Builders of beam welding stations need a six-axis arc welding robot arm on a floor rail, to fit beside their own fixtures. Their customers weld stiffeners into long steel beams, which an arm on a fixed foot cannot cover. The builders supply the control cabinet and the welding source, and bolt our product to a concrete floor.

It works two shifts among spatter and grinding dust. The torch cable must not catch on stiffeners, and must be changeable without opening a gearbox. Welding current must stay out of the arm's bearings and the seam sensor. Grease in the three large joints is changed with the arm in place.

The torch is a 350 A type with a 20 mm cable and 22 mm end pins.

| Target or limit | Value |
|---|---|
| Volume | 300 a year |
| Reach to the wrist centre | 2,015 mm |
| Tool | 6 kg, centre of mass up to 80 mm ahead of the mounting face and 80 mm off its axis |
| Tool face | ISO 9409-1-63-4-M6 |
| Travel along the floor | at least 3.7 m, at 0.45 m/s |
| Speed of the three large joints | at least 140°/s |
| Speed of the three wrist joints | at least 250°/s, all moving together |
| Turn about the upright axis | at least ±145° |
| Bend of the wrist | at least ±115° |
| Repeatability at the wire tip | ±0.1 mm |
| Width of the housing at the wrist, without hoses | at most 200 mm |
| Bed length | at most 6.9 m |
| Mass in all | at most 1,600 kg |
| Supply, without welding | 400 V three-phase, 5 kW |
| Protection of drives and plugs | IP54 |
| Cost to make, without cabinet and welding source | €28,000 |

## Design

**What the reach does to the joints**

I make the reach from a shoulder offset of 195 mm, an upper arm of 800, an elbow rise of 200 and a forearm of 1,000: 195 + 800 + √(1,000² + 200²) = 2,015 mm. The worst static case is the arm stretched out level. With link masses that are still estimates, J2 must hold (35 × 0.45 + 31 × 0.92 + 18 × 1.57 + 6 × 2.0) × 9.81 = 830 N m. The 31 kg include a wire feeder on the elbow, which keeps the torch cable short.

**Iron below the elbow, aluminium above it**

The upper arm is ductile iron with a 7 mm wall. Aluminium is 2.4 times less stiff, so it would need about 17 mm and save only some 8 % of the mass, at a higher price per kilogram. The cost aim settles it. Base and turret are iron too.

In the elbow and forearm the wall is set by what casts soundly, so aluminium A356 saves real weight. About 8 kg of forearm castings would become 21 kg in iron and add some 190 N m at J2, which would then need more than its rated 970.

All of these are sand cast. At 300 a year, die casting tools would be spread over too few pieces. Sand casting asks for 1 to 2° of draft on most faces, 3 mm of stock on most machined seats, and cores for the cable ways. The iron is stress relieved before milling.

**Three large joints**

- **J2:** a 3 kW motor of 9.55 N m through a 121:1 cycloidal reducer gives 970 N m rated, against 830. Lifting at 140°/s takes 830 × 2.44 = 2.0 kW of the 5 supplied.
- **J3:** (31 × 0.12 + 18 × 0.77 + 6 × 1.2) × 9.81 = 243 N m, against 320 rated from a 1 kW motor and 126:1.
- **J1:** the stretched arm has about 138 kg m², and the motor's rotor adds some 13 through the gearing. The peak of 1,500 N m gives 10 rad/s², so 140°/s is reached in 0.24 s.

A motor on the J1 axis would force the leads round the outside. I set it 84 mm behind the axis, with a gear pair into a hollow reducer, and lead six cables up a 40 mm tube. One stop screw and one lug then allow ±165°.

The J1 bearing carries 830 + 90 × 0.195 × 9.81 = 1,000 N m from the arm at rest and some 70 from the turret, against 2,450 allowed.

**A wrist that the cable passes through**

Motors on the J5 axis would each stand 100 mm out behind a reducer, making the wrist over 330 mm wide. I lay two 100 W motors across the forearm, 272 and 325 mm back, and drive flat strain wave reducers by belts. Over its covers the fork is 180 mm wide.

J5 turns the wrist directly at 80:1. J6 goes through 50:1 and a 36:50 bevel pair to a hollow spindle with a 36 mm way. The J6 torque reacts on J5, so J5 sees 11.3 from the tool, 1.5 from the wrist and 3.4 from the bevels: 16.2 N m, against 18 rated. J6 needs 6 × 9.81 × 0.08 = 4.7 of 14 N m. J4 needs about 16 of 36.

The bevel pinion lies on the J5 axis, so J5's motion adds to the J6 motor's speed. With both at 250°/s it turns at 50 × (57.9 + 41.7) = 4,980 rpm, under its 6,000.

The bevel pair comes after the reducer, so its play is not divided. Lapped and shimmed to 0.02 mm, it gives 0.02 / 37.5 × 47 = 0.025 mm at the wire tip.

The torch cable runs straight from the feeder through a 24 mm bore pipe in J4, bows in the fork, and ends in a rotary coupling behind the torch. Its 22 mm pins pass every bore, so it is drawn out through the flange.

**Moving half a tonne along the floor**

Carriage and arm weigh about 530 kg. Reaching 0.45 m/s in 0.25 s takes 954 N. A 1.8 kW motor, a 30:1 gearbox and a 36-tooth module 3 pinion give 2,800 N rated. A 32 mm ballscrew of this length would whirl at 500 rpm or less, while a 20 mm lead needs 1,350. Rack comes in lengths that butt.

With the arm out sideways, 90 kg act 0.82 m outside one guide: 74 kg m. Some 440 kg of carriage, base and turret act 0.31 m inside it: 136 kg m. A gauge of 620 mm therefore keeps the far guide loaded at rest. At half that gauge it would lift.

**A bed without a long milling machine**

A single 6 m bed needs a mill of that length. I use eight 1,520 mm beams of rectangular tube, screwed to nine sleepers and dowelled at their ends. The module is 19 guide pitches of 80 mm, so the hole pattern runs on over each joint. The tube has a 12.7 mm wall because the milled guide seat leaves 9.2 mm for the M8 threads. The beams weigh about 450 kg. A full-length 19 mm base plate would add some 816 kg, against about 15 kg for each sleeper.

Cables come in a covered energy chain of 150 mm radius. Its lower run lies in a trough between the guides, and the rail drive's two plates are bridged over it.

**Plates, gears and small pieces**

Brackets, guards and sheet covers are laser cut, and bent where they need it. Deck and riser are welded from plate and stress relieved. Only then are the bogie seats and the robot's seat milled, since welding draws them. Spur gears are 16MnCr5, hobbed and case-hardened, with ground bores or registers. The harness cap is moulded in ASA.

Motors, reducers, bevel pair, bearings, guides, rack, chain, feeder, torch, sensor and torch cleaner are bought.

**Keeping the current out**

Laminate plates and glass-epoxy bushes separate torch, seam sensor and feeder from the metal that carries them. The pin in the tool flange is ceramic.

**Assembly and service**

The bed is levelled and grouted first, then guides, rack and carriage. Two jack screws slide the rail drive ±2 mm to set the mesh. The arm is built on the bench and lowered onto a round pin and a diamond pin. J1's old grease leaves by a tube to a plug in the base's side; J2 and J3 have plugs of their own.

**Check against the brief**

| Target | Verdict |
|---|---|
| Reach | met, 2,015 mm |
| 6 kg tool | met on rated torques, except that J5 isn't shown: 16.2 of 18 N m leaves 1.8 to bend torch cable and sensor hose, which must be measured; if they take more, J5 needs a stronger motor; link masses to be weighed |
| Tool face | met |
| Travel, speed | met, 4.16 m between limit switches, 0.5 m/s at 2,650 of the motor's rated 3,000 rpm |
| Large joints | met, 160°/s, with the J1 motor fastest at 3,590 of its 4,500 rpm |
| Wrist joints together | met, 300°/s, with the J6 motor at 5,970 of its 6,000 rpm |
| Upright turn, wrist bend | met at the joints, ±165° and ±130°; clearance of torch and seam sensor at full bend to be tested |
| Repeatability | to be tested |
| Wrist width | met, 180 mm |
| Bed length | met, 6.23 m over the end sleepers |
| Mass | estimated at 1,400 kg with the thick beams, of which carriage, arm, beams and sleepers make 1,115; to be weighed |
| Supply, IP54 | J1's peak at 140°/s takes 1,500 × 2.44 = 3.7 kW, which with J2's 2.0 exceeds the supply, as J2's own peak would alone, so the builders' controller must hold all drives together to 5 kW; supply and protection to be tested; the rail lies open under its covers |
| Cable change, grease, insulation | provided for; insulation to be tested |
| Volume | processes chosen for 300 a year |
| Two shifts | life of reducers, belts and guides not worked out; it needs the builders' duty cycle |
| Cost | not costed; served by the iron arm, sand castings and short beams |

Weak spots that stay open:

- Past 70° of wrist bend the torch cable curves tighter than R 115, down to R 65 at the end. It should not feed wire there for long. If the cable's maker forbids that radius, the fork must give it a longer bow.
- J6 reaches its own 500°/s only while J5 is nearly still or turns the way that relieves its motor.
- J4, J5 and J6 have no hard stops; the controller must keep their ranges, which the builders, who supply it, have yet to confirm.
- J2's peak of 2,450 N m equals the J1 bearing's whole allowance, and the rail motor's peak puts 367 N m on a 230 N m gearbox. Both need limits in the amplifiers, also to be agreed with the builders before release.
- The first castings must be sectioned at their thick places.

design.py (build123d, millimetres) builds the pieces and their assembly, and ends with product, the parts list, where each made piece names the folder of its shop programs. Part 1 of 6:

FILE: design.py
"""Six-axis arc welding robot, 6 kg and 2,015 mm, with a hollow wrist, on a floor rail."""

import math
from bisect import bisect
from collections import defaultdict, namedtuple
from functools import cache
from itertools import accumulate, pairwise

from build123d import *


# ---- Axes
BASE_Z = 630  # base face above the floor
SHOULDER_X, SHOULDER_Z = 195, 422  # J2 from the foot of J1
UPPER_ARM, ELBOW_RISE, FOREARM, FLANGE_X = 800, 200, 1000, 112
SWING, LEAN, DIP, ROLL, BEND, TWIST = -58, 28.5, 36, 24, 19, -35
SHOULDER = (SHOULDER_X, SHOULDER_Z)

# ---- Shop standards
DRAFT, STOCK = 2, 3  # on castings
SKIM = 2.5  # is milled off the seats of rolled tube, channel and plate
PITCH = {3: 0.5, 4: 0.7, 5: 0.8, 6: 1, 8: 1.25, 10: 1.5, 12: 1.75, 16: 2}
TAP_DRILL = {3: 2.5, 4: 3.3, 5: 4.2, 6: 5, 8: 6.8, 10: 8.5, 12: 10.2, 16: 14}
CLEAR = {3: 3.4, 4: 4.5, 5: 5.5, 6: 6.6, 8: 9, 10: 11, 12: 13.5, 16: 18}
HEAD = {3: 5.5, 4: 7, 5: 8.5, 6: 10, 8: 13, 10: 16, 12: 18, 16: 24}
DRILL_POINT = 140
PILOT_PLAY = 0.04  # comes off every pilot and shaft
BEARING_PRESS, LINER_PRESS = 0.01, 0.16  # of a thin bearing's ring, and of acetal in steel
LEAD_IN = 0.5
THIN, SHEET, PLATE, STOUT, THICK, SLAB = 1.52, 2.28, 3.04, 4.76, 12.7, 19.05
CORD, RECESS = 2.5, 1.9  # O-rings, and the recess that squeezes one in a face
STANDOFF_HOLE = 4.2  # for a self-clinching M3 standoff
ZERO_KEY = 6  # a joint is at its zero when a gauge key of this width lies in the slots of both its links

# ---- Servo motors, each with a brake and an encoder behind its stator
Servo = namedtuple("Servo", "frame stator brake encoder flange pilot pilot_h circle screw shaft shaft_l key")
SERVO_130 = Servo(130, 110, 40, 35, 12, 110, 5, 145, 8, 22, 55, 6)
SERVO_110 = Servo(110, 120, 45, 50, 12, 95, 5, 130, 8, 19, 40, 6)
SERVO_80 = Servo(80, 105, 35, 25, 8, 70, 3, 90, 6, 19, 35, 6)
SERVO_60 = Servo(60, 73, 27, 19, 7, 50, 3, 70, 5, 14, 30, 5)
SERVO_40 = Servo(40, 54, 27, 19, 5, 30, 2.5, 46, 4, 8, 25, 0)

# ---- Reducers, measured from the output face: a flanged case, and a carrier with tapped holes
Reducer = namedtuple("Reducer", "od pilot length flange circle bolts screw hub hub_circle hub_bolts hub_screw bore ratio")
J1_REDUCER = Reducer(250, 210, 80, (40, 62), 233, 14, 10, 175, 142, 9, 12, 64, 36.75)
J2_REDUCER = Reducer(189, 160, 80, (26, 46), 175, 16, 8, 135, 110, 12, 10, 42, 121)
J3_REDUCER = Reducer(159, 136, 65, (24, 40), 148, 16, 6, 118, 96, 9, 10, 34, 126)
J4_REDUCER = Reducer(142, 116, 51, (4, 28), 132, 12, 6, 110, 96, 8, 6, 64, 50)
J5_REDUCER = Reducer(72, 59, 26, (16, 24), 66, 8, 3, 45, 34, 5, 5, 14, 80)
J6_REDUCER = J5_REDUCER._replace(hub_circle=32, hub_bolts=8, hub_screw=4, ratio=50)  # it lies in the other prong, ahead of the bevel gears

# ---- Gears
Gear = namedtuple("Gear", "module teeth width")
J1_PINION, J1_WHEEL = Gear(1.5, 24, 17), Gear(1.5, 88, 14)
J4_PINION, J4_WHEEL = Gear(1, 36, 13), Gear(1, 74, 11)
BEVEL_PINION, BEVEL_WHEEL = Gear(1.5, 36, 7), Gear(1.5, 50, 7)
RAIL_PINION, FELT_PINION = Gear(3, 36, 30), Gear(3, 18, 30)
RACK_PITCH = math.pi * RAIL_PINION.module
BACKLASH = 0.08  # of the module
BEVEL_BACKLASH = 0.02  # the bevel gears follow the J6 reducer, so they are lapped as a pair and shimmed to this: 2 arcmin at the flange
J1_OFFSET = J1_PINION.module * (J1_PINION.teeth + J1_WHEEL.teeth) / 2
J4_OFFSET = J4_PINION.module * (J4_PINION.teeth + J4_WHEEL.teeth) / 2

# ---- Base, z from its foot
FOOT, FOOT_T, FOOT_R, FOOT_HOLES = 370, 28, 25, 320
FOOT_PINS, FOOT_PIN_D, FOOT_PIN_L, FOOT_PIN_SHANK = [(170, -132), (170, 132)], 12, 28, 16  # a round pin and a diamond pin
DIAMOND_LAND, DIAMOND_W, DIAMOND_PRESS = 2, 9, 0.02  # its shank is p6 in H7, so that it keeps its angle
DRUM_D, DRUM_H, BASE_WALL = 350, 172, 10
TUNNEL_X, TUNNEL_W, TUNNEL_H = -270, 250, 165
DECK_LOW, DECK_HIGH, J1_FACE = 78, 100, 96  # the floor that the reducer stands on
STOP_R, STOP_Z = 146, 146  # J1 stop
J1_CARRIER_RING, ARM_RING = 100, 60  # bores of the O-rings under the reducers' carriers
TUBE_D, TUBE_BORE, TUBE_TOP, TUBE_FLANGE, TUBE_CIRCLE = 46, 40, 222, 72, 60
DRAIN_Y, DRAIN_Z, DRAIN_TUBE = 44, 58, 6  # J1's old grease leaves by a tube from the floor to a plug in the drum's far side
BOX_X, BOX_RIM, BOX_FLOOR, BOX_WALL, BOX_FRONT = -372, -366, 8, 6, TUNNEL_X - 8  # connector box: its plate's face, its rim, and the inside of its front wall
MAST_X, MAST_Y, MAST_Z, MAST_H, MAST_D, MAST_FOOT = -348, 148, 166, 275, 38, 8

# ---- Turret, z from the base's foot. Rows: z, rear, front, right, left, fullness
SKIRT_Z, GEAR_Z, GEAR_ROOF, J1_MOTOR_Z, TURRET_BOX_Z = 175, 187, 206, 235, 221
TURRET_WALL, BAY_W = 9, 124
COLUMN = [(190, -112, 152, -124, 112, 2.6), (232, -104, 182, -94, 88, 3.4), (300, -52, 240, -75, 66, 4.5), (370, 60, 284, -73, 34, 5), (430, 110, 296, -70, 24, 5)]
BARREL_D, BARREL_NEAR, BARREL_FAR = 232, -76, 30
SKIRT_PLUG, SKIRT_PAD = (42, 186), -167.5
J2_FACE, J2_MOTOR_Y = -104, 0
CAP, CAP_D, CAP_Y, CAP_H = (86, 284), 84, -90, 42
CAP_PAD_R, CAP_PAD_ROOT = CAP_D / 2 + 3, -60
CAP_PAD_BACK, CAP_PAD_FILLET = CAP_Y + TURRET_WALL, 3  # the cap's pad is cored out from behind, to the column's wall
J2_STOP_R, J2_STOP_ANGLE, J2_LUGS = 138, -25, (158, -83)  # the arm's stop screw meets a lug just past each end of the range

# ---- Upper arm, x from J2. Rows: x, outer, inner, front, back, fullness
ARM = [(0, -156, -46, -116, 116, 5), (70, -174, -66, -98, 98, 5), (150, -198, -100, -74, 74, 4.6), (300, -221, -131, -58, 58, 4.4),
       (480, -222, -137, -56, 56, 4.4), (630, -200, -118, -63, 63, 4.4), (730, -172, -90, -77, 77, 4.6), (UPPER_ARM, -160, -72, -84, 84, 5)]
ARM_WALL = 7
J2_RIM, J2_FLOOR, J3_RIM, J3_FLOOR, J3_FACE = -79, -122, -98, -140, -122
J2_RECESS = [(0, 0, 86), (132, -30, 18), (132, 30, 18)]
J3_RECESS_R, J3_WINDOW = 62, [(660, -18, 18), (706, -22, 18), (706, 22, 18), (660, 18, 18)]
ARM_CLIPS = [(212, -206), (395, -219), (578, -206)]  # x, and y of the spot face
INNER_CLIPS = [(300, -133), (570, -131)]  # for the welding cable
CLIP_BOSS_D, CLIP_BOSS_H = 20, 11  # inside the arm, from each clip's spot face
ARM_SCREW, ARM_SCREW_Y, J2_PLUG = (619, -8), -199, (-20, -8)
ARM_BOSS_D, ARM_BOSS_Y, ARM_HARNESS, ARM_HOSE = 16, -189, (-163, -4), (-166, 26)  # that screw holds a twin clamp inside the arm
J3_STOP_R, J3_STOP_ANGLE = 100, 20

# ---- Elbow, from J3. Rows: x, bottom, top, left, right, fullness
ELBOW_ROWS = [(10, -62, 66, -62, 62, 4), (70, -50, 140, -72, 72, 4), (140, -12, 262, -79, 79, 4), (190, 22, 278, -81, 81, 3.6),
              (260, 73, 282, -81, 81, 3), (320, 112, 282, -81, 81, 2.2), (360, 119, 281, -81, 81, 2)]
ELBOW_WALL, HUB_D, HUB_NEAR, HUB_FAR = 8, 168, -95, 66
SHELF_Z, BACK_X, NOSE_X, SIDE_Y = 91, 154, 357, -83
J3_MOTOR_Y, J4_MOTOR_X, J4_GEAR_X, J4_FACE = -35, 274, 293, 363
J3_LUGS = (25, 121)
GLANDS = [(226, 124), (191, 157)]
FEEDER_BACK, FEEDER_FRONT, FEEDER_W, FEEDER_LOW, FEEDER_TOP, BRACKET_T = -162, 130, 140, 116, 282, 6.35

# ---- Forearm, from the wrist centre. Rows: x, bottom, top, left, right, fullness
NECK_BACK, FORK_BACK = NOSE_X + 2 - FOREARM, -410
NECK = [(NECK_BACK - STOCK, -77, 77, -77, 77, 2), (-605, -70, 74, -73, 73, 2.1), (-555, -54, 73, -66, 66, 2.7), (-480, -40, 74, -62, 62, 3.4), (FORK_BACK + STOCK, -35, 77, -66, 66, 3.8)]
FORK = [(FORK_BACK - STOCK, -35, 77, -65, 65, 3.8), (-397, -34, 78, -79, 79, 4.4), (-372, -34, 80, -87, 87, 5), (-325, -34, 81, -90, 90, 5),
        (-220, -38, 72, -90, 90, 5), (-100, -45, 57, -89, 89, 5), (0, -49, 49, -88, 88, 5.4)]
FOREARM_WALL, FORK_TIP, SLOT_X, SLOT_HALF = 7, 54, -180, 50
COVER_Y, BAY_Y, BAY_R, BELT_Y, COVER_ROOF = 70, 56, 37.5, 74, 82
MOTOR_Z, BELT_PITCH, PULLEY_TEETH, BELT_W = 42, 5, 20, 9
J5_BELT, J6_BELT, BELT_SLACK, BELT_TAKE_UP = 755, 650, 7.5, 1.5  # a motor slides forward to let its belt over the pulleys' flanges, and back to tighten it
J5_MOTOR, J6_MOTOR = [(-math.sqrt(((belt - BELT_PITCH * PULLEY_TEETH) / 2) ** 2 - MOTOR_Z ** 2), MOTOR_Z) for belt in (J5_BELT, J6_BELT)]
EDGE_SCREW = (-320, 69)  # over the motor's bay; its seat in the cover is open to the edge
COVER_SCREWS = [(-378, 48), (-378, 0), EDGE_SCREW, (-320, -18), (-200, -22), (-80, 44), (-80, -30), (43, 0)]
NECK_SCREWS, NECK_PINS = [(-32, -8), (32, -8), (27, 37), (-27, 37)], [(-48, 18), (48, 18)]
CABLE_WAY, PIPE_D, PIPE_BORE = 42, 28, 24  # the torch cable runs through J4 in a pipe of its own
WRIST_LEADS = [(5, 205), (4, 175), (5, 145), (4, 115)]  # power and encoder of J5 and of J6: diameter, and the angle at which each lies on that pipe

# ---- Wrist and tool, from the wrist centre
WRIST_D, WRIST_RIM_X, WRIST_FRONT, CHEEK_R, CHEEK_Y, TROUGH, WRIST_BACK = 100, 82, 95, 36, 47, 48, 12
J5_FACE, J5_SCREW_Y, J5_PINS, PINION_FLOOR = 40, 31, [(13, -11), (13, 11)], -30
WRIST_BEARING, J6_BEARING, J6_SEAL = (45, 58, 7), (70, 86, 8), (45, 55, 5)  # bore, outside, width: 6809, RA7008 and a lip seal
J6_FACE, J6_SEAL_X, CAP_FACE, CAP_CIRCLE, SHIM = 93, 15.5, 103, 93, 0.46  # the bevel gears are set by shims chosen at assembly
RING_GRIP = 0.2  # cap and tool flange stand that far off their seats, so that they clamp the rings of the J6 bearing
FLANGE_D, TOOL_CIRCLE, TOOL_RECESS, WRIST_BORE = 80, 63, 40, 36  # ISO 9409-1-63-4-M6, and the clear way through J6
TORCH_CABLE, TORCH_END, TOOL_BORE = 20, 22, 30  # a 350 A cable, its end pins, and the bore of the tool's parts
SWIVEL_SOCKET, SWIVEL_RACE, TORCH_SEAT = 16, (24, 38), 46  # the rotary coupling in the shock sensor, from the flange
BUSH_D, BUSH_SEAT = 8, 13  # the bushes that insulate the tool's screws
INSULATOR_T, SHOCK_D, SHOCK_END, SHOCK_FLAT = 4, 66, 62, -31  # from the flange
NUT_X, NECK_D, KNEE_X, KNEE_ANGLE, TIP_L = (126, 154), 18, 336, 30, 84
SENSOR = (70, 176, -84, -38, -128, 2)
SENSOR_HOSE, TOOL_CLIP, TOOL_CLIP_H = 22, (-10, -68), 40  # the hose's clamp on the sensor bracket: x and z, and its height

# ---- Rail
MODULE, MODULES, BED_X = 1520, 4, -1160
GAUGE, BEAM_W, BEAM_H, BEAM_WALL, BEAM_R = 620, 101.6, 152.4, 12.7, 19
BED_SEAT, GUIDE_SHOULDER = 16.5, 3.5  # the sleepers' milled seats, and the edge that the guide lies against
BEAM_LOW = BED_SEAT - SKIM
BEAM_TOP = BEAM_LOW + BEAM_H - GUIDE_SHOULDER
BEAM_IN, BEAM_OUT = GAUGE / 2 - BEAM_W / 2 + SKIM, GAUGE / 2 + BEAM_W / 2
GUIDE_W, GUIDE_H, GUIDE_PITCH, BLOCK_W, BLOCK_L, BLOCK_H, BLOCK_HOLES = 28, 26, 80, 60, 97, 45, 40  # size 30 profile guide
RACK, RACK_Z, RACKS, RACK_HOLES, RACK_WEB = 30, 134, 3, 12, 21
LEDGE_W, LEDGE_H, LEDGE_HOLES = 19.05, 38.1, 8
GUIDE_LENGTHS = (2240, 3840)  # they butt over a sleeper in the middle of a beam, and in another module on each side
HOOD_TOP, HOOD_IN, HOOD_LIP = 255, 247, 14
SLEEPER_L, SLEEPER_W, ANCHOR_Y, JACK_X = 900, 150, 410, 45
SEAT_SCREW_X, SEAT_SCREW_Y, SEAT_PIN_X, SEAT_PIN_DEPTH = 54, 23.5, 24, 10  # a beam's screws and dowel, from the middle of its seat on a sleeper
TROUGH_W, TROUGH_H, TROUGH_Z, TROUGH_SCREW_X = 176, 40, 184, 40
STAND_L, STAND_Y, STAND_FLANGE = 110, 95, 40
STOP_BAR, STOP_L, STOP_AT, BUFFER_L, SWITCH_GAP = 50.8, 230, 570, 40, 2.5

# ---- Carriage
BOGIE_BACK, BOGIE_FRONT, CHANNEL_H, BOGIE_W, BOGIE_IN = -760, 140, 209.55, 127, 215
BOGIE_T, BLOCK_SHOULDER, MESH_SET = 15.88, 2.5, 2  # the drive plate slides that far each way to set the pinion's backlash
BOGIE_Z, BOGIE_H = BEAM_TOP + BLOCK_H - BLOCK_SHOULDER, CHANNEL_H - 2 * SKIM
DECK_SEAT = 3  # is milled off the deck's underside for the bogies, once the riser is welded on
DECK_UNDER = BOGIE_Z + BOGIE_H - DECK_SEAT
DECK_Z = DECK_UNDER + SLAB
DECK_BACK, DECK_FRONT, DECK_W = -940, 145, 760
BLOCKS_X, DECK_BOLTS_X, DECK_SCREWS_X, DECK_BOLT_Y = (-590, 60), (-700, -538, -376, -214), (-52, 110), 320
RISER_TAIL, RISER_BACK, RISER_FRONT, RISER_W, RISER_SIDE, RISER_RIB = -285, -222, 205, 400, 140, -180
RISER_PLATE, RISER_T = 25.4, 22.5  # the riser's top as rolled, and as milled after welding
DRIVE = (-840, BEAM_IN - RACK + RAIL_PINION.module - RAIL_PINION.module * RAIL_PINION.teeth / 2)
DRIVE_T, GEARBOX, GEARBOX_L, GEARBOX_PILOT, GEARBOX_CIRCLE, GEARBOX_SHAFT, GEARBOX_RATIO = 15.88, 115, 150, 110, 130, 32, 30
STRIKER_X, STRIKER, STRIKER_L = -681, 38.1, 82
BRIDGES_X, BRIDGE_W, BRIDGE_H, ARCH_W, ARCH_H = (-748, -590), 400, 104, 200, 64  # the chain's lower run passes under the arch
LUG, LUG_H, LUG_X, LUG_Y, LUG_SCREW_Z = 25.4, 36, -680, 183, 20  # for the screws that set the mesh
FELT = (DRIVE[0] + 13 * RACK_PITCH, BEAM_IN - RACK + FELT_PINION.module * (1 - FELT_PINION.teeth / 2))
LUBRICATOR, OIL_HOLE, SPOOL, SPOOL_TOP = (-880, -30), (-770, -30), (-790, -210), 820
OUTRIGGER_W, OUTRIGGER_H, OUTRIGGER_LOW = 127, 101.6, 484
OUTRIGGER_Z, POST_LOW = OUTRIGGER_LOW + OUTRIGGER_H / 2, OUTRIGGER_LOW + OUTRIGGER_H
POST, POST_WALL, POST_X, POST_TOP, POST_TILT = 76.2, 4.76, 408, 752, 27
CHAIN_W, CHAIN_H, CHAIN_PITCH, CHAIN_EYE, CHAIN_START = 120, 72, 80, 56, (520, 538)
CHAIN_LINES = {"welding": (22, 38, 0), "power": (18, 16, 0), "rail": (10, 1, 0), "feed": (12, -11.5, 0), "rail encoder": (7, -22, 0), "sensor": (7, -30.5, 0), "signal": (14, -42, 0),
               "air": (8, 42, 20)}  # diameter, lane and tier in the chain
RAIL_CLIPS, FEED_CLIP, DECK_HOSE_CLIP, DECK_CLIP_H = [(-660, 60), (-420, 48), (-180, 36)], (-120, -112), (-150, -40), 64  # under the deck
CHAIN_LINKS = 61  # after the head: enough to run into the front buffer, and so few that the whole bend stays over the trough
CHAIN_HINGES = 34  # those that turn within the travel
CHAIN_STOPS = (-0.5, 31)  # a link's shoulders meet the next one's at these angles: nearly straight, and at a radius of 150
CHAIN_SAG, CHAIN_TURN = 0.4, 30  # the upper run lies on the first stop and carries itself; the bend lies near the second
WORK_X, WORK_Y, WEB_Z, WORK_FLANGE, WORK_T = (-900, 2300), (-1500, -700), 490, 228, 12  # the beam that is welded
STIFFENERS, GUSSETS, TRESTLES, WORK_HOLES = (335, 930), (560, 712), (-560, 1960), [(625, 546), (800, 546)]
JUNCTION = (-155, 145, -345, -225, 222)  # x, x, y, y, height


# ======== Modelling helpers. An axis is "X", "Y" or "Z"; a spot gives the other two coordinates in their order.

def point(axis, spot, level):
    u, v = spot[:2]
    return Vector({"X": (level, u, v), "Y": (u, level, v), "Z": (u, v, level)}[axis])


def way(axis, sign=1):
    return point(axis, (0, 0), math.copysign(1, sign))


def facing(axis, spot, level, sign=1, turn=0):
    """A place whose Z points along the axis."""
    return Plane(point(axis, spot, level), point(axis, (1, 0), 0), way(axis, sign)).location * Rot(0, 0, turn)


def polar(r, angle, about=(0, 0)):
    return about[0] + r * math.cos(math.radians(angle)), about[1] + r * math.sin(math.radians(angle))


def circle_of(d, count, about=(0, 0), first=None):
    """A bolt circle; it straddles the axes unless the first angle is given."""
    return [polar(d / 2, (180 / count if first is None else first) + k * 360 / count, about) for k in range(count)]


def grid(us, vs):
    return [(u, v) for u in us for v in vs]


def both_sides(spots):
    return [(u, side * v) for side in (1, -1) for u, v in spots]


def around(centre, spots):
    return [(centre[0] + u, centre[1] + v, *rest) for u, v, *rest in spots]


def oblong(u0, u1, v0, v1, r):
    """The corner circles of a rounded rectangle."""
    return [(u0 + r, v0 + r, r), (u1 - r, v0 + r, r), (u1 - r, v1 - r, r), (u0 + r, v1 - r, r)]


def tangents(circles):
    """For a band stretched counter-clockwise round circles (u, v, r): the angle at which it leaves each for the next."""
    return [math.degrees(math.atan2(b[1] - a[1], b[0] - a[0]) - math.acos((a[2] - b[2]) / math.dist(a[:2], b[:2]))) for a, b in zip(circles, circles[1:] + circles[:1])]


def outline(axis, circles, level):
    """The face inside that band."""
    if len(circles) == 1:
        return Face(Wire.make_circle(circles[0][2], Plane(facing(axis, circles[0], level))))
    leaves, edges = tangents(circles), []
    on = lambda circle, angle: point(axis, polar(circle[2], angle, circle), level)
    for k, circle in enumerate(circles):
        come, go = leaves[k - 1], leaves[k]
        edges.append(Edge.make_three_point_arc(on(circle, come), on(circle, come + (go - come) % 360 / 2), on(circle, go)))
        edges.append(Edge.make_line(on(circle, go), on(circles[(k + 1) % len(circles)], go)))
    return Face(Wire(edges))


def prism(axis, circles, start, end, draft=0):
    """A rounded prism that narrows by the draft from start to end."""
    face, run = outline(axis, circles, start), way(axis) * (end - start)
    if not draft:
        return Solid.extrude(face, run)
    less = abs(end - start) * math.tan(math.radians(draft))
    if len(circles) == 1:
        return Solid.make_cone(circles[0][2], circles[0][2] - less, abs(end - start), Plane(facing(axis, circles[0], start, end - start)))
    return Solid.make_loft([face.outer_wire(), outline(axis, [(u, v, r - less) for u, v, r in circles], end).outer_wire()], ruled=True)


def rod(axis, spot, d, start, end):
    return prism(axis, [(*spot, d / 2)], start, end)


def block(x0, x1, y0, y1, z0, z1):
    return Solid.make_box(x1 - x0, y1 - y0, z1 - z0, Plane((x0, y0, z0)))


def polygon(axis, corners, level):
    return Face(Wire.make_polygon([point(axis, corner, level) for corner in corners]))


def slab(axis, corners, start, end):
    return Solid.extrude(polygon(axis, corners, start), way(axis) * (end - start))


def turned(axis, profile, spot=(0, 0)):
    """A body of revolution from a closed profile of (radius, level)."""
    face = Face(Wire.make_polygon([point(axis, (spot[0], spot[1] + r), level) for r, level in profile]))
    return Solid.revolve(face, 360, Axis(point(axis, spot, 0), way(axis)))


def broken(profile, size=LEAD_IN):
    """A profile with a chamfer on each outside corner that is square."""
    area = sum(a[0] * b[1] - a[1] * b[0] for a, b in zip(profile, profile[1:] + profile[:1]))
    out = []
    for a, b, c in zip(profile[-1:] + profile, profile, profile[1:] + profile[:1]):
        come, go = Vector(b) - Vector(a), Vector(c) - Vector(b)
        if b[0] and come.cross(go).Z * area > 0 and abs(come.dot(go)) < 1e-6 and min(come.length, go.length) > 2.2 * size:
            out += [tuple(Vector(b) - come.normalized() * size)[:2], tuple(Vector(b) + go.normalized() * size)[:2]]
        else:
            out.append(b)
    return out


def folded(axis, line, thickness, start, end, radius=None):
    """Sheet bent along a line of corners; the metal lies to the left of the line."""
    radius = radius or thickness
    runs = [(Vector(b) - Vector(a)).normalized() for a, b in zip(line, line[1:])]
    lefts = [Vector(-run.Y, run.X) for run in runs]
    mitres = [lefts[0], *((a + b) / (1 + a.dot(b)) for a, b in zip(lefts, lefts[1:])), lefts[-1]]
    other = [tuple(Vector(corner) + mitre * thickness)[:2] for corner, mitre in zip(line, mitres)]
    face = polygon(axis, line + other[::-1], start)
    for k in range(1, len(line) - 1):
        turns_left = runs[k - 1].cross(runs[k]).Z > 0
        for corner, outer in ((line[k], turns_left), (other[k], not turns_left)):
            face = face.fillet_2d(radius + thickness * outer, [face.vertices().sort_by_distance(point(axis, corner, start))[0]])
    return Solid.extrude(face, way(axis) * (end - start))


def tooth_ring(gear, level):
    """The outline of an involute spur gear, with a tooth on +X."""
    pitch_r = gear.module * gear.teeth / 2
    base_r, root_r, tip_r = pitch_r * math.cos(math.radians(20)), pitch_r - 1.25 * gear.module, pitch_r + gear.module
    involute = lambda r: math.tan(a := math.acos(min(base_r / r, 1))) - a
    half = lambda r: math.degrees((math.pi - BACKLASH) / (2 * gear.teeth) + involute(pitch_r) - involute(r))
    radii, edges = (root_r, pitch_r - 0.1 * gear.module, tip_r), []
    for k in range(gear.teeth):
        middle = k * 360 / gear.teeth
        up, down = ([point("Z", polar(r, middle + side * half(r)), level) for r in radii] for side in (-1, 1))
        onward = point("Z", polar(root_r, middle + 360 / gear.teeth - half(root_r)), level)
        edges += [Edge.make_three_point_arc(*up), Edge.make_line(up[-1], down[-1]), Edge.make_three_point_arc(*down[::-1]), Edge.make_line(down[0], onward)]
    return Face(Wire(edges))


def section(x, y0, y1, z0, z1, n):
    """The outline across X at x: y0 to y1 wide at the parting z = 0, z0 to z1 high. n: 2 is an ellipse, 6 nearly square. Both halves lean in by the draft."""
    y, half, edges = (y0 + y1) / 2, (y1 - y0) / 2, []
    for high in (z1, z0):
        lean = min(math.tan(math.radians(DRAFT)) * abs(high) * min(n - 2, 1), 0.6 * half)
        turns = [k * math.pi / 400 for k in range(401)]
        rise = [abs(math.sin(t)) ** (2 / n) if 0 < k < 400 else 0 for k, t in enumerate(turns)]
        fine = [Vector(x, y + (half - lean * r) * math.copysign(abs(math.cos(t)) ** (2 / n), math.cos(t)), high * r) for t, r in zip(turns, rise)]
        run = [0, *accumulate((b - a).length for a, b in zip(fine, fine[1:]))]
        spots = [(bisect(run, s := run[-1] * k / 16) - 1, s) for k in range(1, 16)]
        points = [fine[0], *(fine[i] + (fine[i + 1] - fine[i]) * ((s - run[i]) / (run[i + 1] - run[i])) for i, s in spots), fine[-1]]
        ways = [Vector(0, -lean, sign * high).normalized() * (run[-1] / 16) for sign in (1, -1)]
        edges.append(Edge.make_spline(points, ways, parameters=list(range(17)), scale=False))
    return Wire(edges)


def hub_end(row, reach, axis):
    """Rows that close a link as a disc with a rounded rim, from its tip to the row on the joint's axis."""
    x, y0, y1, z0, z1, n = row
    y, half, rows = (y0 + y1) / 2, (y1 - y0) / 2, []
    for chord in (0.14, 0.25, 0.4, 0.55, 0.7, 0.82, 0.92, 0.98):
        out = math.sqrt(1 - chord ** 2)
        thick = (1 - out ** (2 * n)) ** (1 / n)
        wide, high = (thick, chord) if axis == "Y" else (chord, thick)
        rows.append((x + reach * out, y - half * wide, y + half * wide, z0 * high, z1 * high, 2.4 + (n - 2.4) * chord))
    return rows


def even(rows, count):
    """Rows at even steps, on curves that pass through the given ones and never overshoot them."""
    steps = [math.hypot(b[0] - a[0], max(abs(v - u) for u, v in zip(a[1:5], b[1:5]))) for a, b in zip(rows, rows[1:])]
    rates = [[(v - u) / h for u, v in zip(a, b)] for a, b, h in zip(rows, rows[1:], steps)]
    slopes = [rates[0], *([2 * p * q / (p + q) if p * q > 0 else 0 for p, q in zip(a, b)] for a, b in zip(rates, rates[1:])), rates[-1]]
    out = []
    for i in range(count):
        s, k = i * sum(steps) / (count - 1), 0
        while k < len(steps) - 1 and s > steps[k]:
            s, k = s - steps[k], k + 1
        t, h = s / steps[k], steps[k]
        out.append([(1 + 2 * t) * (1 - t) ** 2 * a + t * (1 - t) ** 2 * h * p + t * t * (3 - 2 * t) * b + t * t * (t - 1) * h * q
                    for a, b, p, q in zip(rows[k], rows[k + 1], slopes[k], slopes[k + 1])])
    return out


def inside(rows, wall, start, end, count=9):
    """Rows of the room within a wall, between two stations."""
    fine = even(rows, 200)
    picked = [min(range(1, 199), key=lambda k: abs(fine[k][0] - start - (end - start) * i / (count - 1))) for i in range(count)]
    slope = lambda k, i: (fine[k + 1][i] - fine[k - 1][i]) / (fine[k + 1][0] - fine[k - 1][0])
    return [(fine[k][0], *(fine[k][i] + wall * math.hypot(1, slope(k, i)) * (1 if i % 2 else -1) for i in range(1, 5)), fine[k][5]) for k in picked]


def skin(rows, at=Plane.XY, count=14):
    """A smooth, drafted solid along X through the rows."""
    return Solid.make_loft([at * section(*row) for row in even(rows, count)])


UPRIGHT = Plane((0, 0, 0), (0, 0, 1), (0, 1, 0))  # rows rise along Z and part on y = 0
SIDEWAYS = Plane((0, 0, 0), (1, 0, 0), (0, -1, 0))  # rows run along X and part on y = 0


class Cut(namedtuple("Cut", "name kind axis spots size top bottom")):
    """A machined feature, cut along an axis from top to bottom. Kinds: face (two corners), pocket (corner circles), bore, seat (a bore
    that fits), sink (flat-bottomed), drill, ream, tap (blind), thread (tapped through)."""

    @property
    def out(self):
        return math.copysign(1, self.top - self.bottom)

    @property
    def drilled_to(self):
        return self.bottom - self.out * {"tap": 3 * PITCH.get(self.size, 0), "ream": 2}.get(self.kind, 0)

    def places(self, lift=0):
        """Where the screws sit, lift above the top."""
        return [facing(self.axis, spot, self.top + self.out * lift, self.out) for spot in self.spots]

    def solids(self):
        if self.kind == "face":
            (u0, v0), (u1, v1) = self.spots
            return [slab(self.axis, [(u0, v0), (u1, v0), (u1, v1), (u0, v1)], self.top, self.bottom)]
        if self.kind == "pocket":
            return [prism(self.axis, self.spots, self.top, self.bottom)]
        r = self.size / 2
        profile = [(0, self.top), (r, self.top), (r, self.bottom), (0, self.bottom)]
        if self.kind in ("tap", "ream", "drill"):
            core = {"tap": TAP_DRILL.get(self.size), "ream": self.size - 0.3}.get(self.kind, self.size) / 2
            tip = (0, self.drilled_to - self.out * core / math.tan(math.radians(DRILL_POINT / 2)))
            profile[3:] = [tip] if self.kind == "drill" else [(core, self.bottom), (core, self.drilled_to), tip]
        if self.kind == "seat":
            profile[1:2] = [(r + LEAD_IN, self.top), (r, self.top - self.out * LEAD_IN)]
        return [turned(self.axis, profile, spot) for spot in self.spots]


def machine(cuts):
    """Takes the cuts out of the part that is being built."""
    for cut in cuts:
        add(cut.solids(), mode=Mode.SUBTRACT, clean=False)


def named(cuts, name):
    return next(cut for cut in cuts if cut.name == name)


def zero_slot(joint, axis, about, angle, radii, top, bottom):
    return Cut(f"{joint} zero slot", "pocket", axis, [(*polar(r, angle, about), ZERO_KEY / 2) for r in radii], 0, top, bottom)


def motor_holes(servo, about=(0, 0)):
    return circle_of(servo.circle, 4, about)[::1 if servo.key else 2]


def case_holes(reducer, about=(0, 0)):
    return circle_of(reducer.circle, reducer.bolts, about)


def hub_holes(reducer, about=(0, 0)):
    """The J4 and J5 units leave out the screws that would stand in the way of a gear."""
    if reducer is J4_REDUCER:
        return [polar(reducer.hub_circle / 2, 90 + side * 30 * k, about) for side in (1, -1) for k in range(1, 5)]
    if reducer is J5_REDUCER:
        return [polar(reducer.hub_circle / 2, 180 + 50 * k, about) for k in range(-2, 3)]
    return circle_of(reducer.hub_circle, reducer.hub_bolts, about, 90 if reducer.hub_bolts % 2 else None)


# ======== Castings: an outside, the room that the cores leave, and the machined features

ORIGIN = [(0, 0)]
FOOT_BOLTS = grid((-FOOT_HOLES / 2, FOOT_HOLES / 2), (-FOOT_HOLES / 2, FOOT_HOLES / 2))
BOX_SCREWS, BASE_EARTH = grid((-109, 109), (45, 128)), [(-109, 88)]
DRAINS = Cut("drain and clamping holes", "drill", "Z", circle_of(270, 4), 9, DECK_HIGH - 3, DECK_LOW)
BASE_CUTS = [
    Cut("foot", "face", "Z", [(-300, -220), (220, 220)], 0, -12, 0),
    Cut("floor underside", "bore", "Z", ORIGIN, 172, DECK_LOW - 5, DECK_LOW),
    Cut("tube ring recess", "bore", "Z", ORIGIN, TUBE_D + 6.6, DECK_LOW, DECK_LOW + RECESS),
    Cut("cable tube seat", "seat", "Z", ORIGIN, TUBE_D, DECK_LOW + RECESS, DECK_HIGH),
    Cut("grease drain", "thread", "Z", [(0, DRAIN_Y)], 6, DECK_LOW, J1_FACE),
    Cut("reducer bolts", "drill", "Z", hub_holes(J1_REDUCER), CLEAR[J1_REDUCER.hub_screw], DECK_LOW, DECK_HIGH + 4),
    Cut("cable tube screws", "tap", "Z", circle_of(TUBE_CIRCLE, 3), 5, DECK_LOW, DECK_LOW + 11),
    Cut("foot bolts", "drill", "Z", FOOT_BOLTS, CLEAR[16], 0, FOOT_T + 2),
    Cut("foot pins", "ream", "Z", FOOT_PINS, FOOT_PIN_D, 0, 16),
    Cut("rim", "face", "Z", [(-200, -200), (200, 200)], 0, DRUM_H + 8, DRUM_H),
    Cut("floor", "bore", "Z", ORIGIN, 200, DECK_HIGH + 5, DECK_HIGH),
    Cut("reducer seat", "seat", "Z", ORIGIN, J1_REDUCER.hub, DECK_HIGH, J1_FACE),
    Cut("carrier ring recess", "bore", "Z", ORIGIN, J1_CARRIER_RING + 2 * CORD, J1_FACE, J1_FACE - RECESS),
    Cut("stop pad", "bore", "Z", [(-STOP_R, 0)], 34, STOP_Z + 5, STOP_Z),
    Cut("stop screw", "tap", "Z", [(-STOP_R, 0)], 16, STOP_Z, STOP_Z - 24),
    Cut("bolt seats", "sink", "Z", FOOT_BOLTS, 32, FOOT_T + 2, FOOT_T - 2),
    Cut("lifting eyes", "tap", "Z", grid((-128, 128), (-168, 168)), 10, FOOT_T + 1, 10),
    zero_slot("J1", "Z", (0, 0), 90, (DRUM_D / 2 - 3, DRUM_D / 2 + 6), DRUM_H, DRUM_H - 12),
    Cut("rear face", "face", "X", [(-140, -10), (140, 180)], 0, TUNNEL_X - 14, TUNNEL_X),
    Cut("box screws", "tap", "X", BOX_SCREWS, 5, TUNNEL_X, TUNNEL_X + 12),
    Cut("earth screw", "tap", "X", BASE_EARTH, 5, TUNNEL_X, TUNNEL_X + 12),
    Cut("outlet pad", "sink", "Y", [(0, DRAIN_Z)], 20, DRUM_D / 2 + 5, DRUM_D / 2),
    Cut("grease outlet", "thread", "Y", [(0, DRAIN_Z)], 12, DRUM_D / 2, DRUM_D / 2 - BASE_WALL - 3),
]


@cache
def base_outside():
    with BuildPart() as body:
        add(prism("Z", oblong(-FOOT / 2, FOOT / 2, -FOOT / 2, FOOT / 2, FOOT_R), -STOCK, FOOT_T, DRAFT))
        add(prism("Z", [(0, 0, DRUM_D / 2 + 4)], -STOCK, DRUM_H + STOCK, 1.3))
        add(prism("Z", oblong(TUNNEL_X - 5.5, -60, -TUNNEL_W / 2 - 2, TUNNEL_W / 2 + 2, 8), -STOCK, TUNNEL_H, 1.3))
        with BuildPart(mode=Mode.SUBTRACT):  # the well for the reducer, with a boss for the stop screw
            add(prism("Z", [(0, 0, DRUM_D / 2 - BASE_WALL)], DRUM_H + STOCK, DECK_HIGH - 4, DRAFT))
            add(prism("Z", [(0, 0, 97)], DECK_HIGH - 5, DECK_HIGH + STOCK, 10), mode=Mode.SUBTRACT)
            add(prism("Z", [(-STOP_R - 22, 0, 17), (-STOP_R, 0, 17)], DECK_HIGH - 5, STOP_Z + STOCK, DRAFT), mode=Mode.SUBTRACT)
    return body.part


@cache
def base_room():  # the cable tunnel and the room under the floor
    with BuildPart() as room:
        add(prism("Z", [(0, 0, DRUM_D / 2 - BASE_WALL + 1)], -STOCK, DECK_LOW + 4, DRAFT))
        add(prism("Z", [(0, 0, 84)], DECK_LOW + 5, DECK_LOW - STOCK, 10), mode=Mode.SUBTRACT)
        add(prism("Z", [(0, 0, DRUM_D / 2 - BASE_WALL + 1)], -STOCK, -35, 8))
        add(prism("Z", oblong(TUNNEL_X + 18, -120, -114, 114, 12), BASE_WALL, TUNNEL_H - BASE_WALL, 1.3) - prism("Z", [(0, 0, DRUM_D / 2 + 2)], 0, DRUM_H))
        add(prism("Z", oblong(TUNNEL_X - 40, TUNNEL_X + 40, -101, 101, 12), BASE_WALL + 6, TUNNEL_H - BASE_WALL - 4, 1.3))
        add(prism("Z", oblong(TUNNEL_X + 30, -100, -80, 80, 12), BASE_WALL + 2, DECK_LOW - 4, DRAFT))
    return room.part


def make_base():
    with BuildPart() as base:
        add(base_outside())
        add(base_room(), mode=Mode.SUBTRACT)
        machine([DRAINS, *BASE_CUTS])
    return base.part


J1_SEAT, J1_TOP = J1_FACE + J1_REDUCER.flange[1], J1_FACE + J1_REDUCER.length
J2_SEAT, J2_END = J2_FACE + J2_REDUCER.flange[1], J2_FACE + J2_REDUCER.length
J1_MOTOR, J1_GREASE = (-J1_OFFSET, 0), [(-6, 42)]
CAP_SCREWS = [polar(31.5, angle, CAP) for angle in (90, 180, 270)]
TURRET_BOX_SCREWS = [(-128, -80), (-98, -98)]
TURRET_CUTS = [
    Cut("J1 flange seat", "bore", "Z", ORIGIN, J1_REDUCER.od + 10, J1_SEAT - 16, J1_SEAT),
    Cut("J1 reducer seat", "seat", "Z", ORIGIN, J1_REDUCER.pilot, J1_SEAT, J1_TOP + 2),
    Cut("gear room", "bore", "Z", ORIGIN, 144, J1_TOP + 2, GEAR_ROOF),
    Cut("tube seal", "seat", "Z", ORIGIN, 62, GEAR_ROOF, GEAR_ROOF + 8),
    Cut("harness way", "bore", "Z", ORIGIN, TUBE_D + 4, GEAR_ROOF + 8, GEAR_ROOF + 24),
    Cut("J1 case bolts", "tap", "Z", case_holes(J1_REDUCER), 10, J1_SEAT, J1_SEAT + 21),
    zero_slot("J1", "Z", (0, 0), 90, (DRUM_D / 2 - 3, DRUM_D / 2 + 6), SKIRT_Z - 1, SKIRT_Z + 12),
    Cut("J1 motor pad", "pocket", "Z", oblong(-170, -J1_OFFSET + 59, -59, 59, 9), 0, J1_MOTOR_Z + 8, J1_MOTOR_Z),
    Cut("J1 motor seat", "seat", "Z", [J1_MOTOR], SERVO_110.pilot, J1_MOTOR_Z, J1_MOTOR_Z - 6),
    Cut("pinion way", "bore", "Z", [J1_MOTOR], 46, J1_MOTOR_Z - 6, GEAR_Z - 4),
    Cut("J1 motor screws", "tap", "Z", motor_holes(SERVO_110, J1_MOTOR), 8, J1_MOTOR_Z, J1_MOTOR_Z - 16),
    Cut("J1 grease pad", "sink", "Z", J1_GREASE, 14, GEAR_ROOF + 22, GEAR_ROOF + 12),
    Cut("J1 grease plug", "thread", "Z", J1_GREASE, 6, GEAR_ROOF + 12, GEAR_ROOF),
    Cut("box pad", "pocket", "Z", oblong(-176, -76, -134, -64, 9), 0, TURRET_BOX_Z + 50, TURRET_BOX_Z),
    Cut("box screws", "tap", "Z", TURRET_BOX_SCREWS, 5, TURRET_BOX_Z, TURRET_BOX_Z - 12),
    Cut("barrel face", "bore", "Y", [SHOULDER], BARREL_D + 4, BARREL_NEAR - 6, BARREL_NEAR),
    Cut("J2 flange seat", "bore", "Y", [SHOULDER], J2_REDUCER.od + 3, BARREL_NEAR, J2_SEAT),
    Cut("J2 reducer seat", "seat", "Y", [SHOULDER], J2_REDUCER.pilot, J2_SEAT, J2_END + 2),
    Cut("J2 case bolts", "tap", "Y", case_holes(J2_REDUCER, SHOULDER), 8, J2_SEAT, J2_SEAT + 18),
    zero_slot("J2", "Y", SHOULDER, 0, (BARREL_D / 2 - 4, BARREL_D / 2 + 6), BARREL_NEAR, BARREL_NEAR + 10),
    Cut("skirt pad", "sink", "Y", [SKIRT_PLUG], 14, -DRUM_D / 2, SKIRT_PAD),
    Cut("skirt plug", "thread", "Y", [SKIRT_PLUG], 6, SKIRT_PAD, SKIRT_PAD + 10),
    Cut("cap pad", "bore", "Y", [CAP], CAP_D + 12, CAP_Y - 8, CAP_Y),
    Cut("harness outlet", "bore", "Y", [CAP], 48, CAP_Y, CAP_PAD_BACK + STOCK),
    Cut("cap screws", "thread", "Y", CAP_SCREWS, 4, CAP_Y, CAP_PAD_BACK + 1),
    Cut("J2 motor pad", "bore", "Y", [SHOULDER], 180, J2_MOTOR_Y + 6, J2_MOTOR_Y),
    Cut("J2 motor seat", "seat", "Y", [SHOULDER], SERVO_130.pilot, J2_MOTOR_Y, J2_MOTOR_Y - 6),
    Cut("J2 input seal", "seat", "Y", [SHOULDER], 58, J2_MOTOR_Y - 6, J2_MOTOR_Y - 15),
    Cut("J2 input way", "bore", "Y", [SHOULDER], 48, J2_MOTOR_Y - 15, J2_END),
    Cut("J2 motor screws", "tap", "Y", motor_holes(SERVO_130, SHOULDER), 8, J2_MOTOR_Y, J2_MOTOR_Y - 15),
    Cut("J2 grease plug", "thread", "Y", [(SHOULDER_X, SHOULDER_Z + 73)], 6, J2_MOTOR_Y, J2_END),
]


@cache
def turret_outside():
    with BuildPart() as body:
        add(turned("Z", [(0, SKIRT_Z), (DRUM_D / 2, SKIRT_Z), (DRUM_D / 2, 197), (DRUM_D / 2 - 8, 204), (126, 214), (0, 224)]))
        add(skin(COLUMN, UPRIGHT))
        add([prism("Y", [(*SHOULDER, BARREL_D / 2 + 1)], 0, end, DRAFT) for end in (BARREL_NEAR - STOCK, BARREL_FAR)])
        add([prism("Y", [(*polar(r, angle, SHOULDER), 15) for r in (104, J2_STOP_R)], 0, end, DRAFT) for angle in J2_LUGS for end in (BARREL_NEAR + 1, 8)])
        add(prism("Y", [(*CAP, CAP_PAD_R)], CAP_PAD_ROOT, CAP_Y - STOCK, DRAFT))
        add([prism("Y", oblong(-146, -60, 200, J1_MOTOR_Z + 5, 8), 0, end, DRAFT) for end in (-60, 60)])
        add(prism("Y", oblong(-139, -80, 190, TURRET_BOX_Z + 7, 6), 0, -108, 1.5))
        add(turned("Y", [(0, -90), (J2_REDUCER.od / 2 - 1, -90), (J2_REDUCER.od / 2 - 2, J2_SEAT - STOCK), (J2_REDUCER.pilot / 2 - STOCK, J2_SEAT - STOCK),
                         (J2_REDUCER.pilot / 2 - STOCK - 1, J2_END - 1), (0, J2_END - 1)], SHOULDER), mode=Mode.SUBTRACT)
        add(prism("Y", [(*SHOULDER, 106)], BARREL_FAR + 32, J2_MOTOR_Y + STOCK, 12), mode=Mode.SUBTRACT)
        add(turned("Z", [(0, J1_SEAT - STOCK), (127, J1_SEAT - STOCK), (129, SKIRT_Z + 1), (0, SKIRT_Z + 1)]))
        add(prism("Z", oblong(STOP_R - 14, STOP_R + 14, -18, 18, 6), SKIRT_Z + 1, STOP_Z + 4, DRAFT))  # the dog of the J1 stop
    return body.part

@cache
def turret_bay():  # the J1 motor's bay and the hollow of the column
    with BuildPart() as room:
        add(skin(inside(COLUMN, TURRET_WALL, 226, 380), UPRIGHT, 10) & block(-20, 300, -130, 130, 220, 400))
        add([prism("Y", oblong(-190, 66, J1_MOTOR_Z + STOCK, 440, 10), 0, end, 1.2) for end in (-BAY_W / 2, BAY_W / 2)])
        add([prism("Y", oblong(-24, 60, 220, 260, 8), 0, end, 1.2) for end in (-BAY_W / 2 + 4, BAY_W / 2 - 4)])
        add(prism("Y", oblong(-190, 66, 282, 440, 10), 0, 100, 1.2))
        with BuildPart() as pad_hollow:
            add(prism("Y", [(*CAP, CAP_PAD_R - TURRET_WALL)], CAP_PAD_ROOT, CAP_PAD_BACK, DRAFT))
            fillet(pad_hollow.faces().sort_by(Axis.Y)[0].edges(), CAP_PAD_FILLET)
        add(rod("Y", SHOULDER, BARREL_D - 12, -110, 110), mode=Mode.SUBTRACT)
    return room.part


@cache
def turret_underside():  # the gear room and the groove inside the skirt
    with BuildPart() as room:
        add(turned("Z", [(0, 130), (J1_REDUCER.pilot / 2 - STOCK + 1, 130), (J1_REDUCER.pilot / 2 - STOCK, J1_TOP - 1), (70, J1_TOP - 1), (69, GEAR_ROOF - STOCK), (0, GEAR_ROOF - STOCK)]))
        add(prism("Z", [(*J1_MOTOR, 20)], GEAR_Z - 1, J1_MOTOR_Z + STOCK, 1))
        with BuildPart():
            add(turned("Z", [(129, SKIRT_Z - 2), (166, SKIRT_Z - 2), (164, 193), (131, 201)]))
            add(block(110, 180, -20, 20, 160, 210), mode=Mode.SUBTRACT)
    return room.part


def make_turret():
    with BuildPart() as turret:
        add(turret_outside())
        add(turret_bay(), mode=Mode.SUBTRACT)
        add(turret_underside(), mode=Mode.SUBTRACT)
        machine(TURRET_CUTS)
    return turret.part


J3 = (UPPER_ARM, 0)
J2_STOP, J3_STOP = polar(J2_STOP_R, J2_STOP_ANGLE), polar(J3_STOP_R, 180 + J3_STOP_ANGLE, J3)
ARM_SINKS = Cut("room for the clamping screws' heads", "drill", "Y", grid((117, 132), (-35,)), 12, J2_RIM + STOCK, J2_RIM - 6)
ARM_DRAINS = Cut("drain and clamping holes", "drill", "Y", [(128, 41), (142, 30), *ARM_SINKS.spots] + grid((660, 680), (-26, 26)), CLEAR[6], J2_RIM + STOCK, -134)
UPPER_ARM_CUTS = [
    Cut("J2 rim", "face", "Y", [(-130, -130), (190, 130)], 0, -30, J2_RIM),
    Cut("J3 rim", "face", "Y", [(640, -100), (UPPER_ARM + 90, 100)], 0, -50, J3_RIM),
    Cut("room for the J2 bolts", "bore", "Y", ORIGIN, J2_REDUCER.od + 5, J2_RIM, J2_RIM - 10),
    Cut("room for the J2 case", "bore", "Y", ORIGIN, J2_REDUCER.pilot + 4, J2_RIM - 10, J2_FACE + 6),
    Cut("J2 seat", "seat", "Y", ORIGIN, J2_REDUCER.hub, J2_FACE + 6, J2_FACE),
    Cut("room for the J3 bolts", "bore", "Y", [J3], J3_REDUCER.od + 2, J3_RIM, J3_RIM - 8),
    Cut("room for the J3 case", "bore", "Y", [J3], J3_REDUCER.pilot + 4, J3_RIM - 8, J3_FACE + 6),
    Cut("J3 seat", "seat", "Y", [J3], J3_REDUCER.hub, J3_FACE + 6, J3_FACE),
    Cut("J2 ring recess", "bore", "Y", ORIGIN, ARM_RING + 2 * CORD, J2_FACE, J2_FACE - RECESS),
    Cut("J3 ring recess", "bore", "Y", [J3], ARM_RING + 2 * CORD, J3_FACE, J3_FACE - RECESS),
    Cut("J2 stop screw", "tap", "Y", [J2_STOP], 16, J2_RIM, J2_RIM - 24),
    Cut("J3 stop screw", "tap", "Y", [J3_STOP], 12, J3_RIM, J3_RIM - 19),
    zero_slot("J2", "Y", (0, 0), -90, (BARREL_D / 2 - 4, BARREL_D / 2 + 6), J2_RIM, J2_RIM - 10),
    zero_slot("J3", "Y", J3, 90, (HUB_D / 2 - 5, HUB_D / 2 + 6), J3_RIM, J3_RIM - 7),
    *[Cut("inner clip pad", "sink", "Y", [(x, 0)], 16, y + 8, y) for x, y in INNER_CLIPS],
    *[Cut("inner clip", "thread", "Y", [(x, 0)], 6, y, y - 12) for x, y in INNER_CLIPS],
    Cut("J2 floor", "bore", "Y", ORIGIN, 140, J2_FLOOR - 6, J2_FLOOR),
    Cut("J3 floor", "bore", "Y", [J3], 118, J3_FLOOR - 6, J3_FLOOR),
    Cut("J2 bolts", "drill", "Y", hub_holes(J2_REDUCER), CLEAR[10], J2_FLOOR, J2_FACE + 1),
    Cut("J3 bolts", "drill", "Y", hub_holes(J3_REDUCER, J3), CLEAR[10], J3_FLOOR, J3_FACE + 1),
    Cut("J2 grease plug", "thread", "Y", [J2_PLUG], 6, J2_FLOOR, J2_FACE + 1),
    Cut("J3 grease plug", "thread", "Y", [J3], 6, J3_FLOOR, J3_FACE + 1),
    *[Cut("clip pad", "sink", "Y", [(x, 0)], 16, y - 8, y) for x, y in ARM_CLIPS],
    *[Cut("clip", "thread", "Y", [(x, 0)], 6, y, y + 12) for x, y in ARM_CLIPS],
    Cut("clamp screw pad", "sink", "Y", [ARM_SCREW], 12, ARM_SCREW_Y - 8, ARM_SCREW_Y),
    Cut("clamp screw", "drill", "Y", [ARM_SCREW], CLEAR[6], ARM_SCREW_Y, ARM_BOSS_Y + 1),
]


@cache
def upper_arm_outside():
    with BuildPart() as body:
        add(skin(hub_end(ARM[0], ARM[0][3], "Y") + ARM + hub_end(ARM[-1], ARM[-1][4], "Y")[::-1], count=40))
        add(prism("Y", [(*J2_STOP, 21), (J2_STOP[0], 0, 23)], -112, J2_RIM + STOCK, 8))
        add(prism("Y", [(*J3_STOP, 17), (J3_STOP[0], 0, 20)], -126, J3_RIM + STOCK, 8))
    return body.part


def arm_window(more=0):
    return prism("Y", [(x, z, r + more) for x, z, r in J3_WINDOW], -215, -160, DRAFT)


@cache
def upper_arm_room():  # the hollow of the arm, with bosses behind the tapped holes
    with BuildPart() as room:
        add(skin(inside(ARM, ARM_WALL, 106, UPPER_ARM - 88), count=20))
        add(prism("Y", J2_RECESS, -215, J2_FLOOR - STOCK, DRAFT))
        add(arm_window())
        add(prism("Y", [(*J3, J3_RECESS_R + 2)], -215, J3_FLOOR - STOCK, DRAFT))
        add([rod("Y", J2_STOP, 34, J2_RIM - 37, J2_RIM), rod("Y", J3_STOP, 26, J3_RIM - 30, J3_RIM), rod("Y", ARM_SCREW, ARM_BOSS_D, ARM_SCREW_Y - 10, ARM_BOSS_Y),
             *(rod("Y", (x, 0), CLIP_BOSS_D, y - CLIP_BOSS_H, y + CLIP_BOSS_H) for x, y in ARM_CLIPS + INNER_CLIPS)], mode=Mode.SUBTRACT)
    return room.part


def make_upper_arm():
    with BuildPart() as arm:
        add(upper_arm_outside())
        add(upper_arm_room(), mode=Mode.SUBTRACT)
        machine([ARM_DRAINS, *UPPER_ARM_CUTS])
        add([turned("Y", [(0, J2_RIM), (6, J2_RIM), (6, J2_RIM - 7), (0, J2_RIM - 10.6)], spot) for spot in ARM_SINKS.spots], mode=Mode.SUBTRACT)
    return arm.part


J4 = (0, ELBOW_RISE)
J4_MOTOR = (0, ELBOW_RISE - J4_OFFSET)
J3_SEAT, J3_END, J4_SEAT = J3_FACE + J3_REDUCER.flange[1], J3_FACE + J3_REDUCER.length, J4_FACE - J4_REDUCER.length
GUIDE_D, GUIDE_BORE, J3_LEAD_WAY = 46, 41, (116, 48)
J3_LEADS, J3_BUSH_Y = [(8, (-2, -5)), (6, (3, 5))], (67, 79)  # power and encoder: diameter, and place in their bush
J4_GREASE = [((J4_GEAR_X + 7, ELBOW_RISE + 13), 76, 36), ((J4_GEAR_X + 7, J4_MOTOR[1]), 70, 22)]  # inlet and outlet: spot, and y of pad and end
BACK_WINDOW = [(-44, 116, 12), (44, 116, 12), (18, 212, 40), (-18, 212, 40)]
BACK_SCREWS = [(66, 128), (66, 205), (44, 253), (-44, 253), (-66, 205), (-66, 128)]
SIDE_COVER = [(180, 76, 12), (198, 76, 12), (264, 120, 12), (264, 176, 12), (180, 176, 12)]
SIDE_SCREWS = [(196, 76), (265, 120), (262, 177), (178, 116)]
SHELF_SCREWS = grid((70, 126), (-34, 34))
NOTCH = oblong(-75, BACK_X, SHELF_Z, 300, 9)
MARK = (10, 24, 1)  # zero mark plates
ELBOW_CUTS = [
    Cut("shelf and back, right half", "pocket", "Y", NOTCH, 0, HUB_NEAR - 1, 0),
    Cut("hub face", "bore", "Y", ORIGIN, HUB_D + 6, HUB_NEAR - 6, HUB_NEAR),
    Cut("J3 flange seat", "bore", "Y", ORIGIN, J3_REDUCER.od + 2, HUB_NEAR, J3_SEAT),
    Cut("J3 reducer seat", "seat", "Y", ORIGIN, J3_REDUCER.pilot, J3_SEAT, J3_END + 2),
    Cut("J3 case bolts", "tap", "Y", case_holes(J3_REDUCER), 6, J3_SEAT, J3_SEAT + 16),
    zero_slot("J3", "Y", (0, 0), 180, (HUB_D / 2 - 5, HUB_D / 2 + 6), HUB_NEAR, HUB_NEAR + 10),
    Cut("side pad", "pocket", "Y", [(u, v, r + 5) for u, v, r in SIDE_COVER], 0, SIDE_Y - 6, SIDE_Y),
    Cut("side window", "pocket", "Y", [(*GLANDS[0], 24), (230, 156, 18), (*GLANDS[1], 17)], 0, SIDE_Y, -52),
    Cut("side screws", "tap", "Y", SIDE_SCREWS, 5, SIDE_Y, SIDE_Y + 10),
    Cut("zero mark", "pocket", "Y", oblong(NOSE_X - 14, NOSE_X - 1, ELBOW_RISE - 14, ELBOW_RISE + 14, 3), 0, -84, -79),
    Cut("shelf and back, left half", "pocket", "Y", NOTCH, 0, 84, 0),
    Cut("J3 motor pad", "bore", "Y", ORIGIN, 112, J3_MOTOR_Y + 6, J3_MOTOR_Y),
    Cut("J3 motor seat", "seat", "Y", ORIGIN, SERVO_80.pilot, J3_MOTOR_Y, J3_MOTOR_Y - 4),
    Cut("J3 input seal", "seat", "Y", ORIGIN, 47, J3_MOTOR_Y - 4, J3_MOTOR_Y - 12),
    Cut("J3 input way", "bore", "Y", ORIGIN, 38, J3_MOTOR_Y - 12, J3_END),
    Cut("J3 motor screws", "tap", "Y", motor_holes(SERVO_80), 6, J3_MOTOR_Y, J3_MOTOR_Y - 12),
    Cut("J3 grease plug", "thread", "Y", [(0, 47.5)], 6, J3_MOTOR_Y, J3_END + 2),
    Cut("J3 lead way", "bore", "Y", [J3_LEAD_WAY], 26, 84, 56),
    *[Cut("J4 grease pad", "sink", "Y", [spot], 14, 84, pad) for spot, pad, _ in J4_GREASE],
    *[Cut("J4 grease way", "drill", "Y", [spot], TAP_DRILL[6], pad, end) for spot, pad, end in J4_GREASE],
    *[Cut("J4 grease plug", "tap", "Y", [spot], 6, pad, pad - 10) for spot, pad, _ in J4_GREASE],
    Cut("nose", "face", "X", [(-100, 100), (100, 300)], 0, NOSE_X + 10, NOSE_X),
    Cut("room for the J4 flange", "bore", "X", [J4], J4_REDUCER.od + 4, NOSE_X, J4_SEAT + 14),
    Cut("J4 reducer seat", "seat", "X", [J4], J4_REDUCER.hub, J4_SEAT + 14, J4_SEAT),
    Cut("gear room", "bore", "X", [J4], 82, J4_SEAT, J4_GEAR_X - 5),
    Cut("guide seat", "seat", "X", [J4], GUIDE_D, J4_GEAR_X - 5, J4_MOTOR_X - 5),
    Cut("J4 motor pad", "pocket", "X", oblong(-40, 40, J4_MOTOR[1] - 30.5, ELBOW_RISE + 27, 9), 0, J4_MOTOR_X - 5, J4_MOTOR_X),
    Cut("J4 motor seat", "bore", "X", [J4_MOTOR], SERVO_60.pilot, J4_MOTOR_X, J4_SEAT + 1),
    Cut("J4 motor screws", "tap", "X", motor_holes(SERVO_60, J4_MOTOR), 5, J4_MOTOR_X, J4_MOTOR_X + 9.5),
    Cut("J4 bolt seats", "sink", "X", hub_holes(J4_REDUCER, J4), 12, J4_MOTOR_X - 5, J4_MOTOR_X),
    Cut("J4 bolts", "drill", "X", hub_holes(J4_REDUCER, J4), CLEAR[6], J4_SEAT, J4_MOTOR_X - 1),
    Cut("back screws", "tap", "X", BACK_SCREWS, 5, BACK_X, BACK_X + 11),
    Cut("shelf screws", "tap", "Z", SHELF_SCREWS, 8, SHELF_Z, SHELF_Z - 16),
]


@cache
def elbow_outside():
    with BuildPart() as body:
        add(skin(ELBOW_ROWS, SIDEWAYS, 18))
        add([prism("Y", oblong(-60, BACK_X - 5, SHELF_Z + 5, 320, 12), end, 0, 1.2) for end in (-90, 90)], mode=Mode.SUBTRACT)
        add([prism("Y", [(0, 0, HUB_D / 2 + 2)], 0, end, 1.5) for end in (HUB_NEAR - STOCK, HUB_FAR)])
        add([prism("Y", [(*polar(r, angle), 12) for r in (72, J3_STOP_R)], 0, end, 1.5) for angle in J3_LUGS for end in (HUB_NEAR, 8)])  # the stops of J3
        add(prism("Y", [(u, v, r + 2) for u, v, r in SIDE_COVER], -50, SIDE_Y - STOCK, DRAFT))
        add(prism("Y", [(0, 0, J3_REDUCER.pilot / 2 - 2)], HUB_NEAR - 4, J3_END - 1, DRAFT), mode=Mode.SUBTRACT)
    return body.part


@cache
def elbow_room():  # for the J4 motor and the harness
    with BuildPart() as room:
        add(skin(inside(ELBOW_ROWS, ELBOW_WALL, 62, J4_MOTOR_X + 4), SIDEWAYS, 12) & block(0, J4_MOTOR_X - STOCK, -66, 90, -90, 300))
        add([prism("Y", oblong(-60, BACK_X + 16, SHELF_Z - 24, 320, 12), -90, 90), rod("Y", (0, 0), HUB_D - 10, -90, 90)], mode=Mode.SUBTRACT)
        add(prism("X", BACK_WINDOW, BACK_X - 45, BACK_X + 40))
    return room.part


@cache
def elbow_pockets():  # round the J3 motor, and in the nose
    return [prism("Y", [(0, 0, 67)], HUB_FAR + 30, J3_MOTOR_Y + STOCK, 1.5),
            turned("X", [(0, NOSE_X + 40), (69, NOSE_X + 40), (69, J4_SEAT + 17), (52, J4_SEAT + 17), (51, J4_SEAT + STOCK), (36, J4_SEAT + STOCK), (35, J4_GEAR_X - 2),
                         (0, J4_GEAR_X - 2)], J4)]


def make_elbow_housing():
    with BuildPart() as elbow:
        add(elbow_outside())
        add(elbow_room(), mode=Mode.SUBTRACT)
        add(elbow_pockets(), mode=Mode.SUBTRACT)
        machine(ELBOW_CUTS)
    return elbow.part


NECK_FLANGE = FORK_BACK - 20
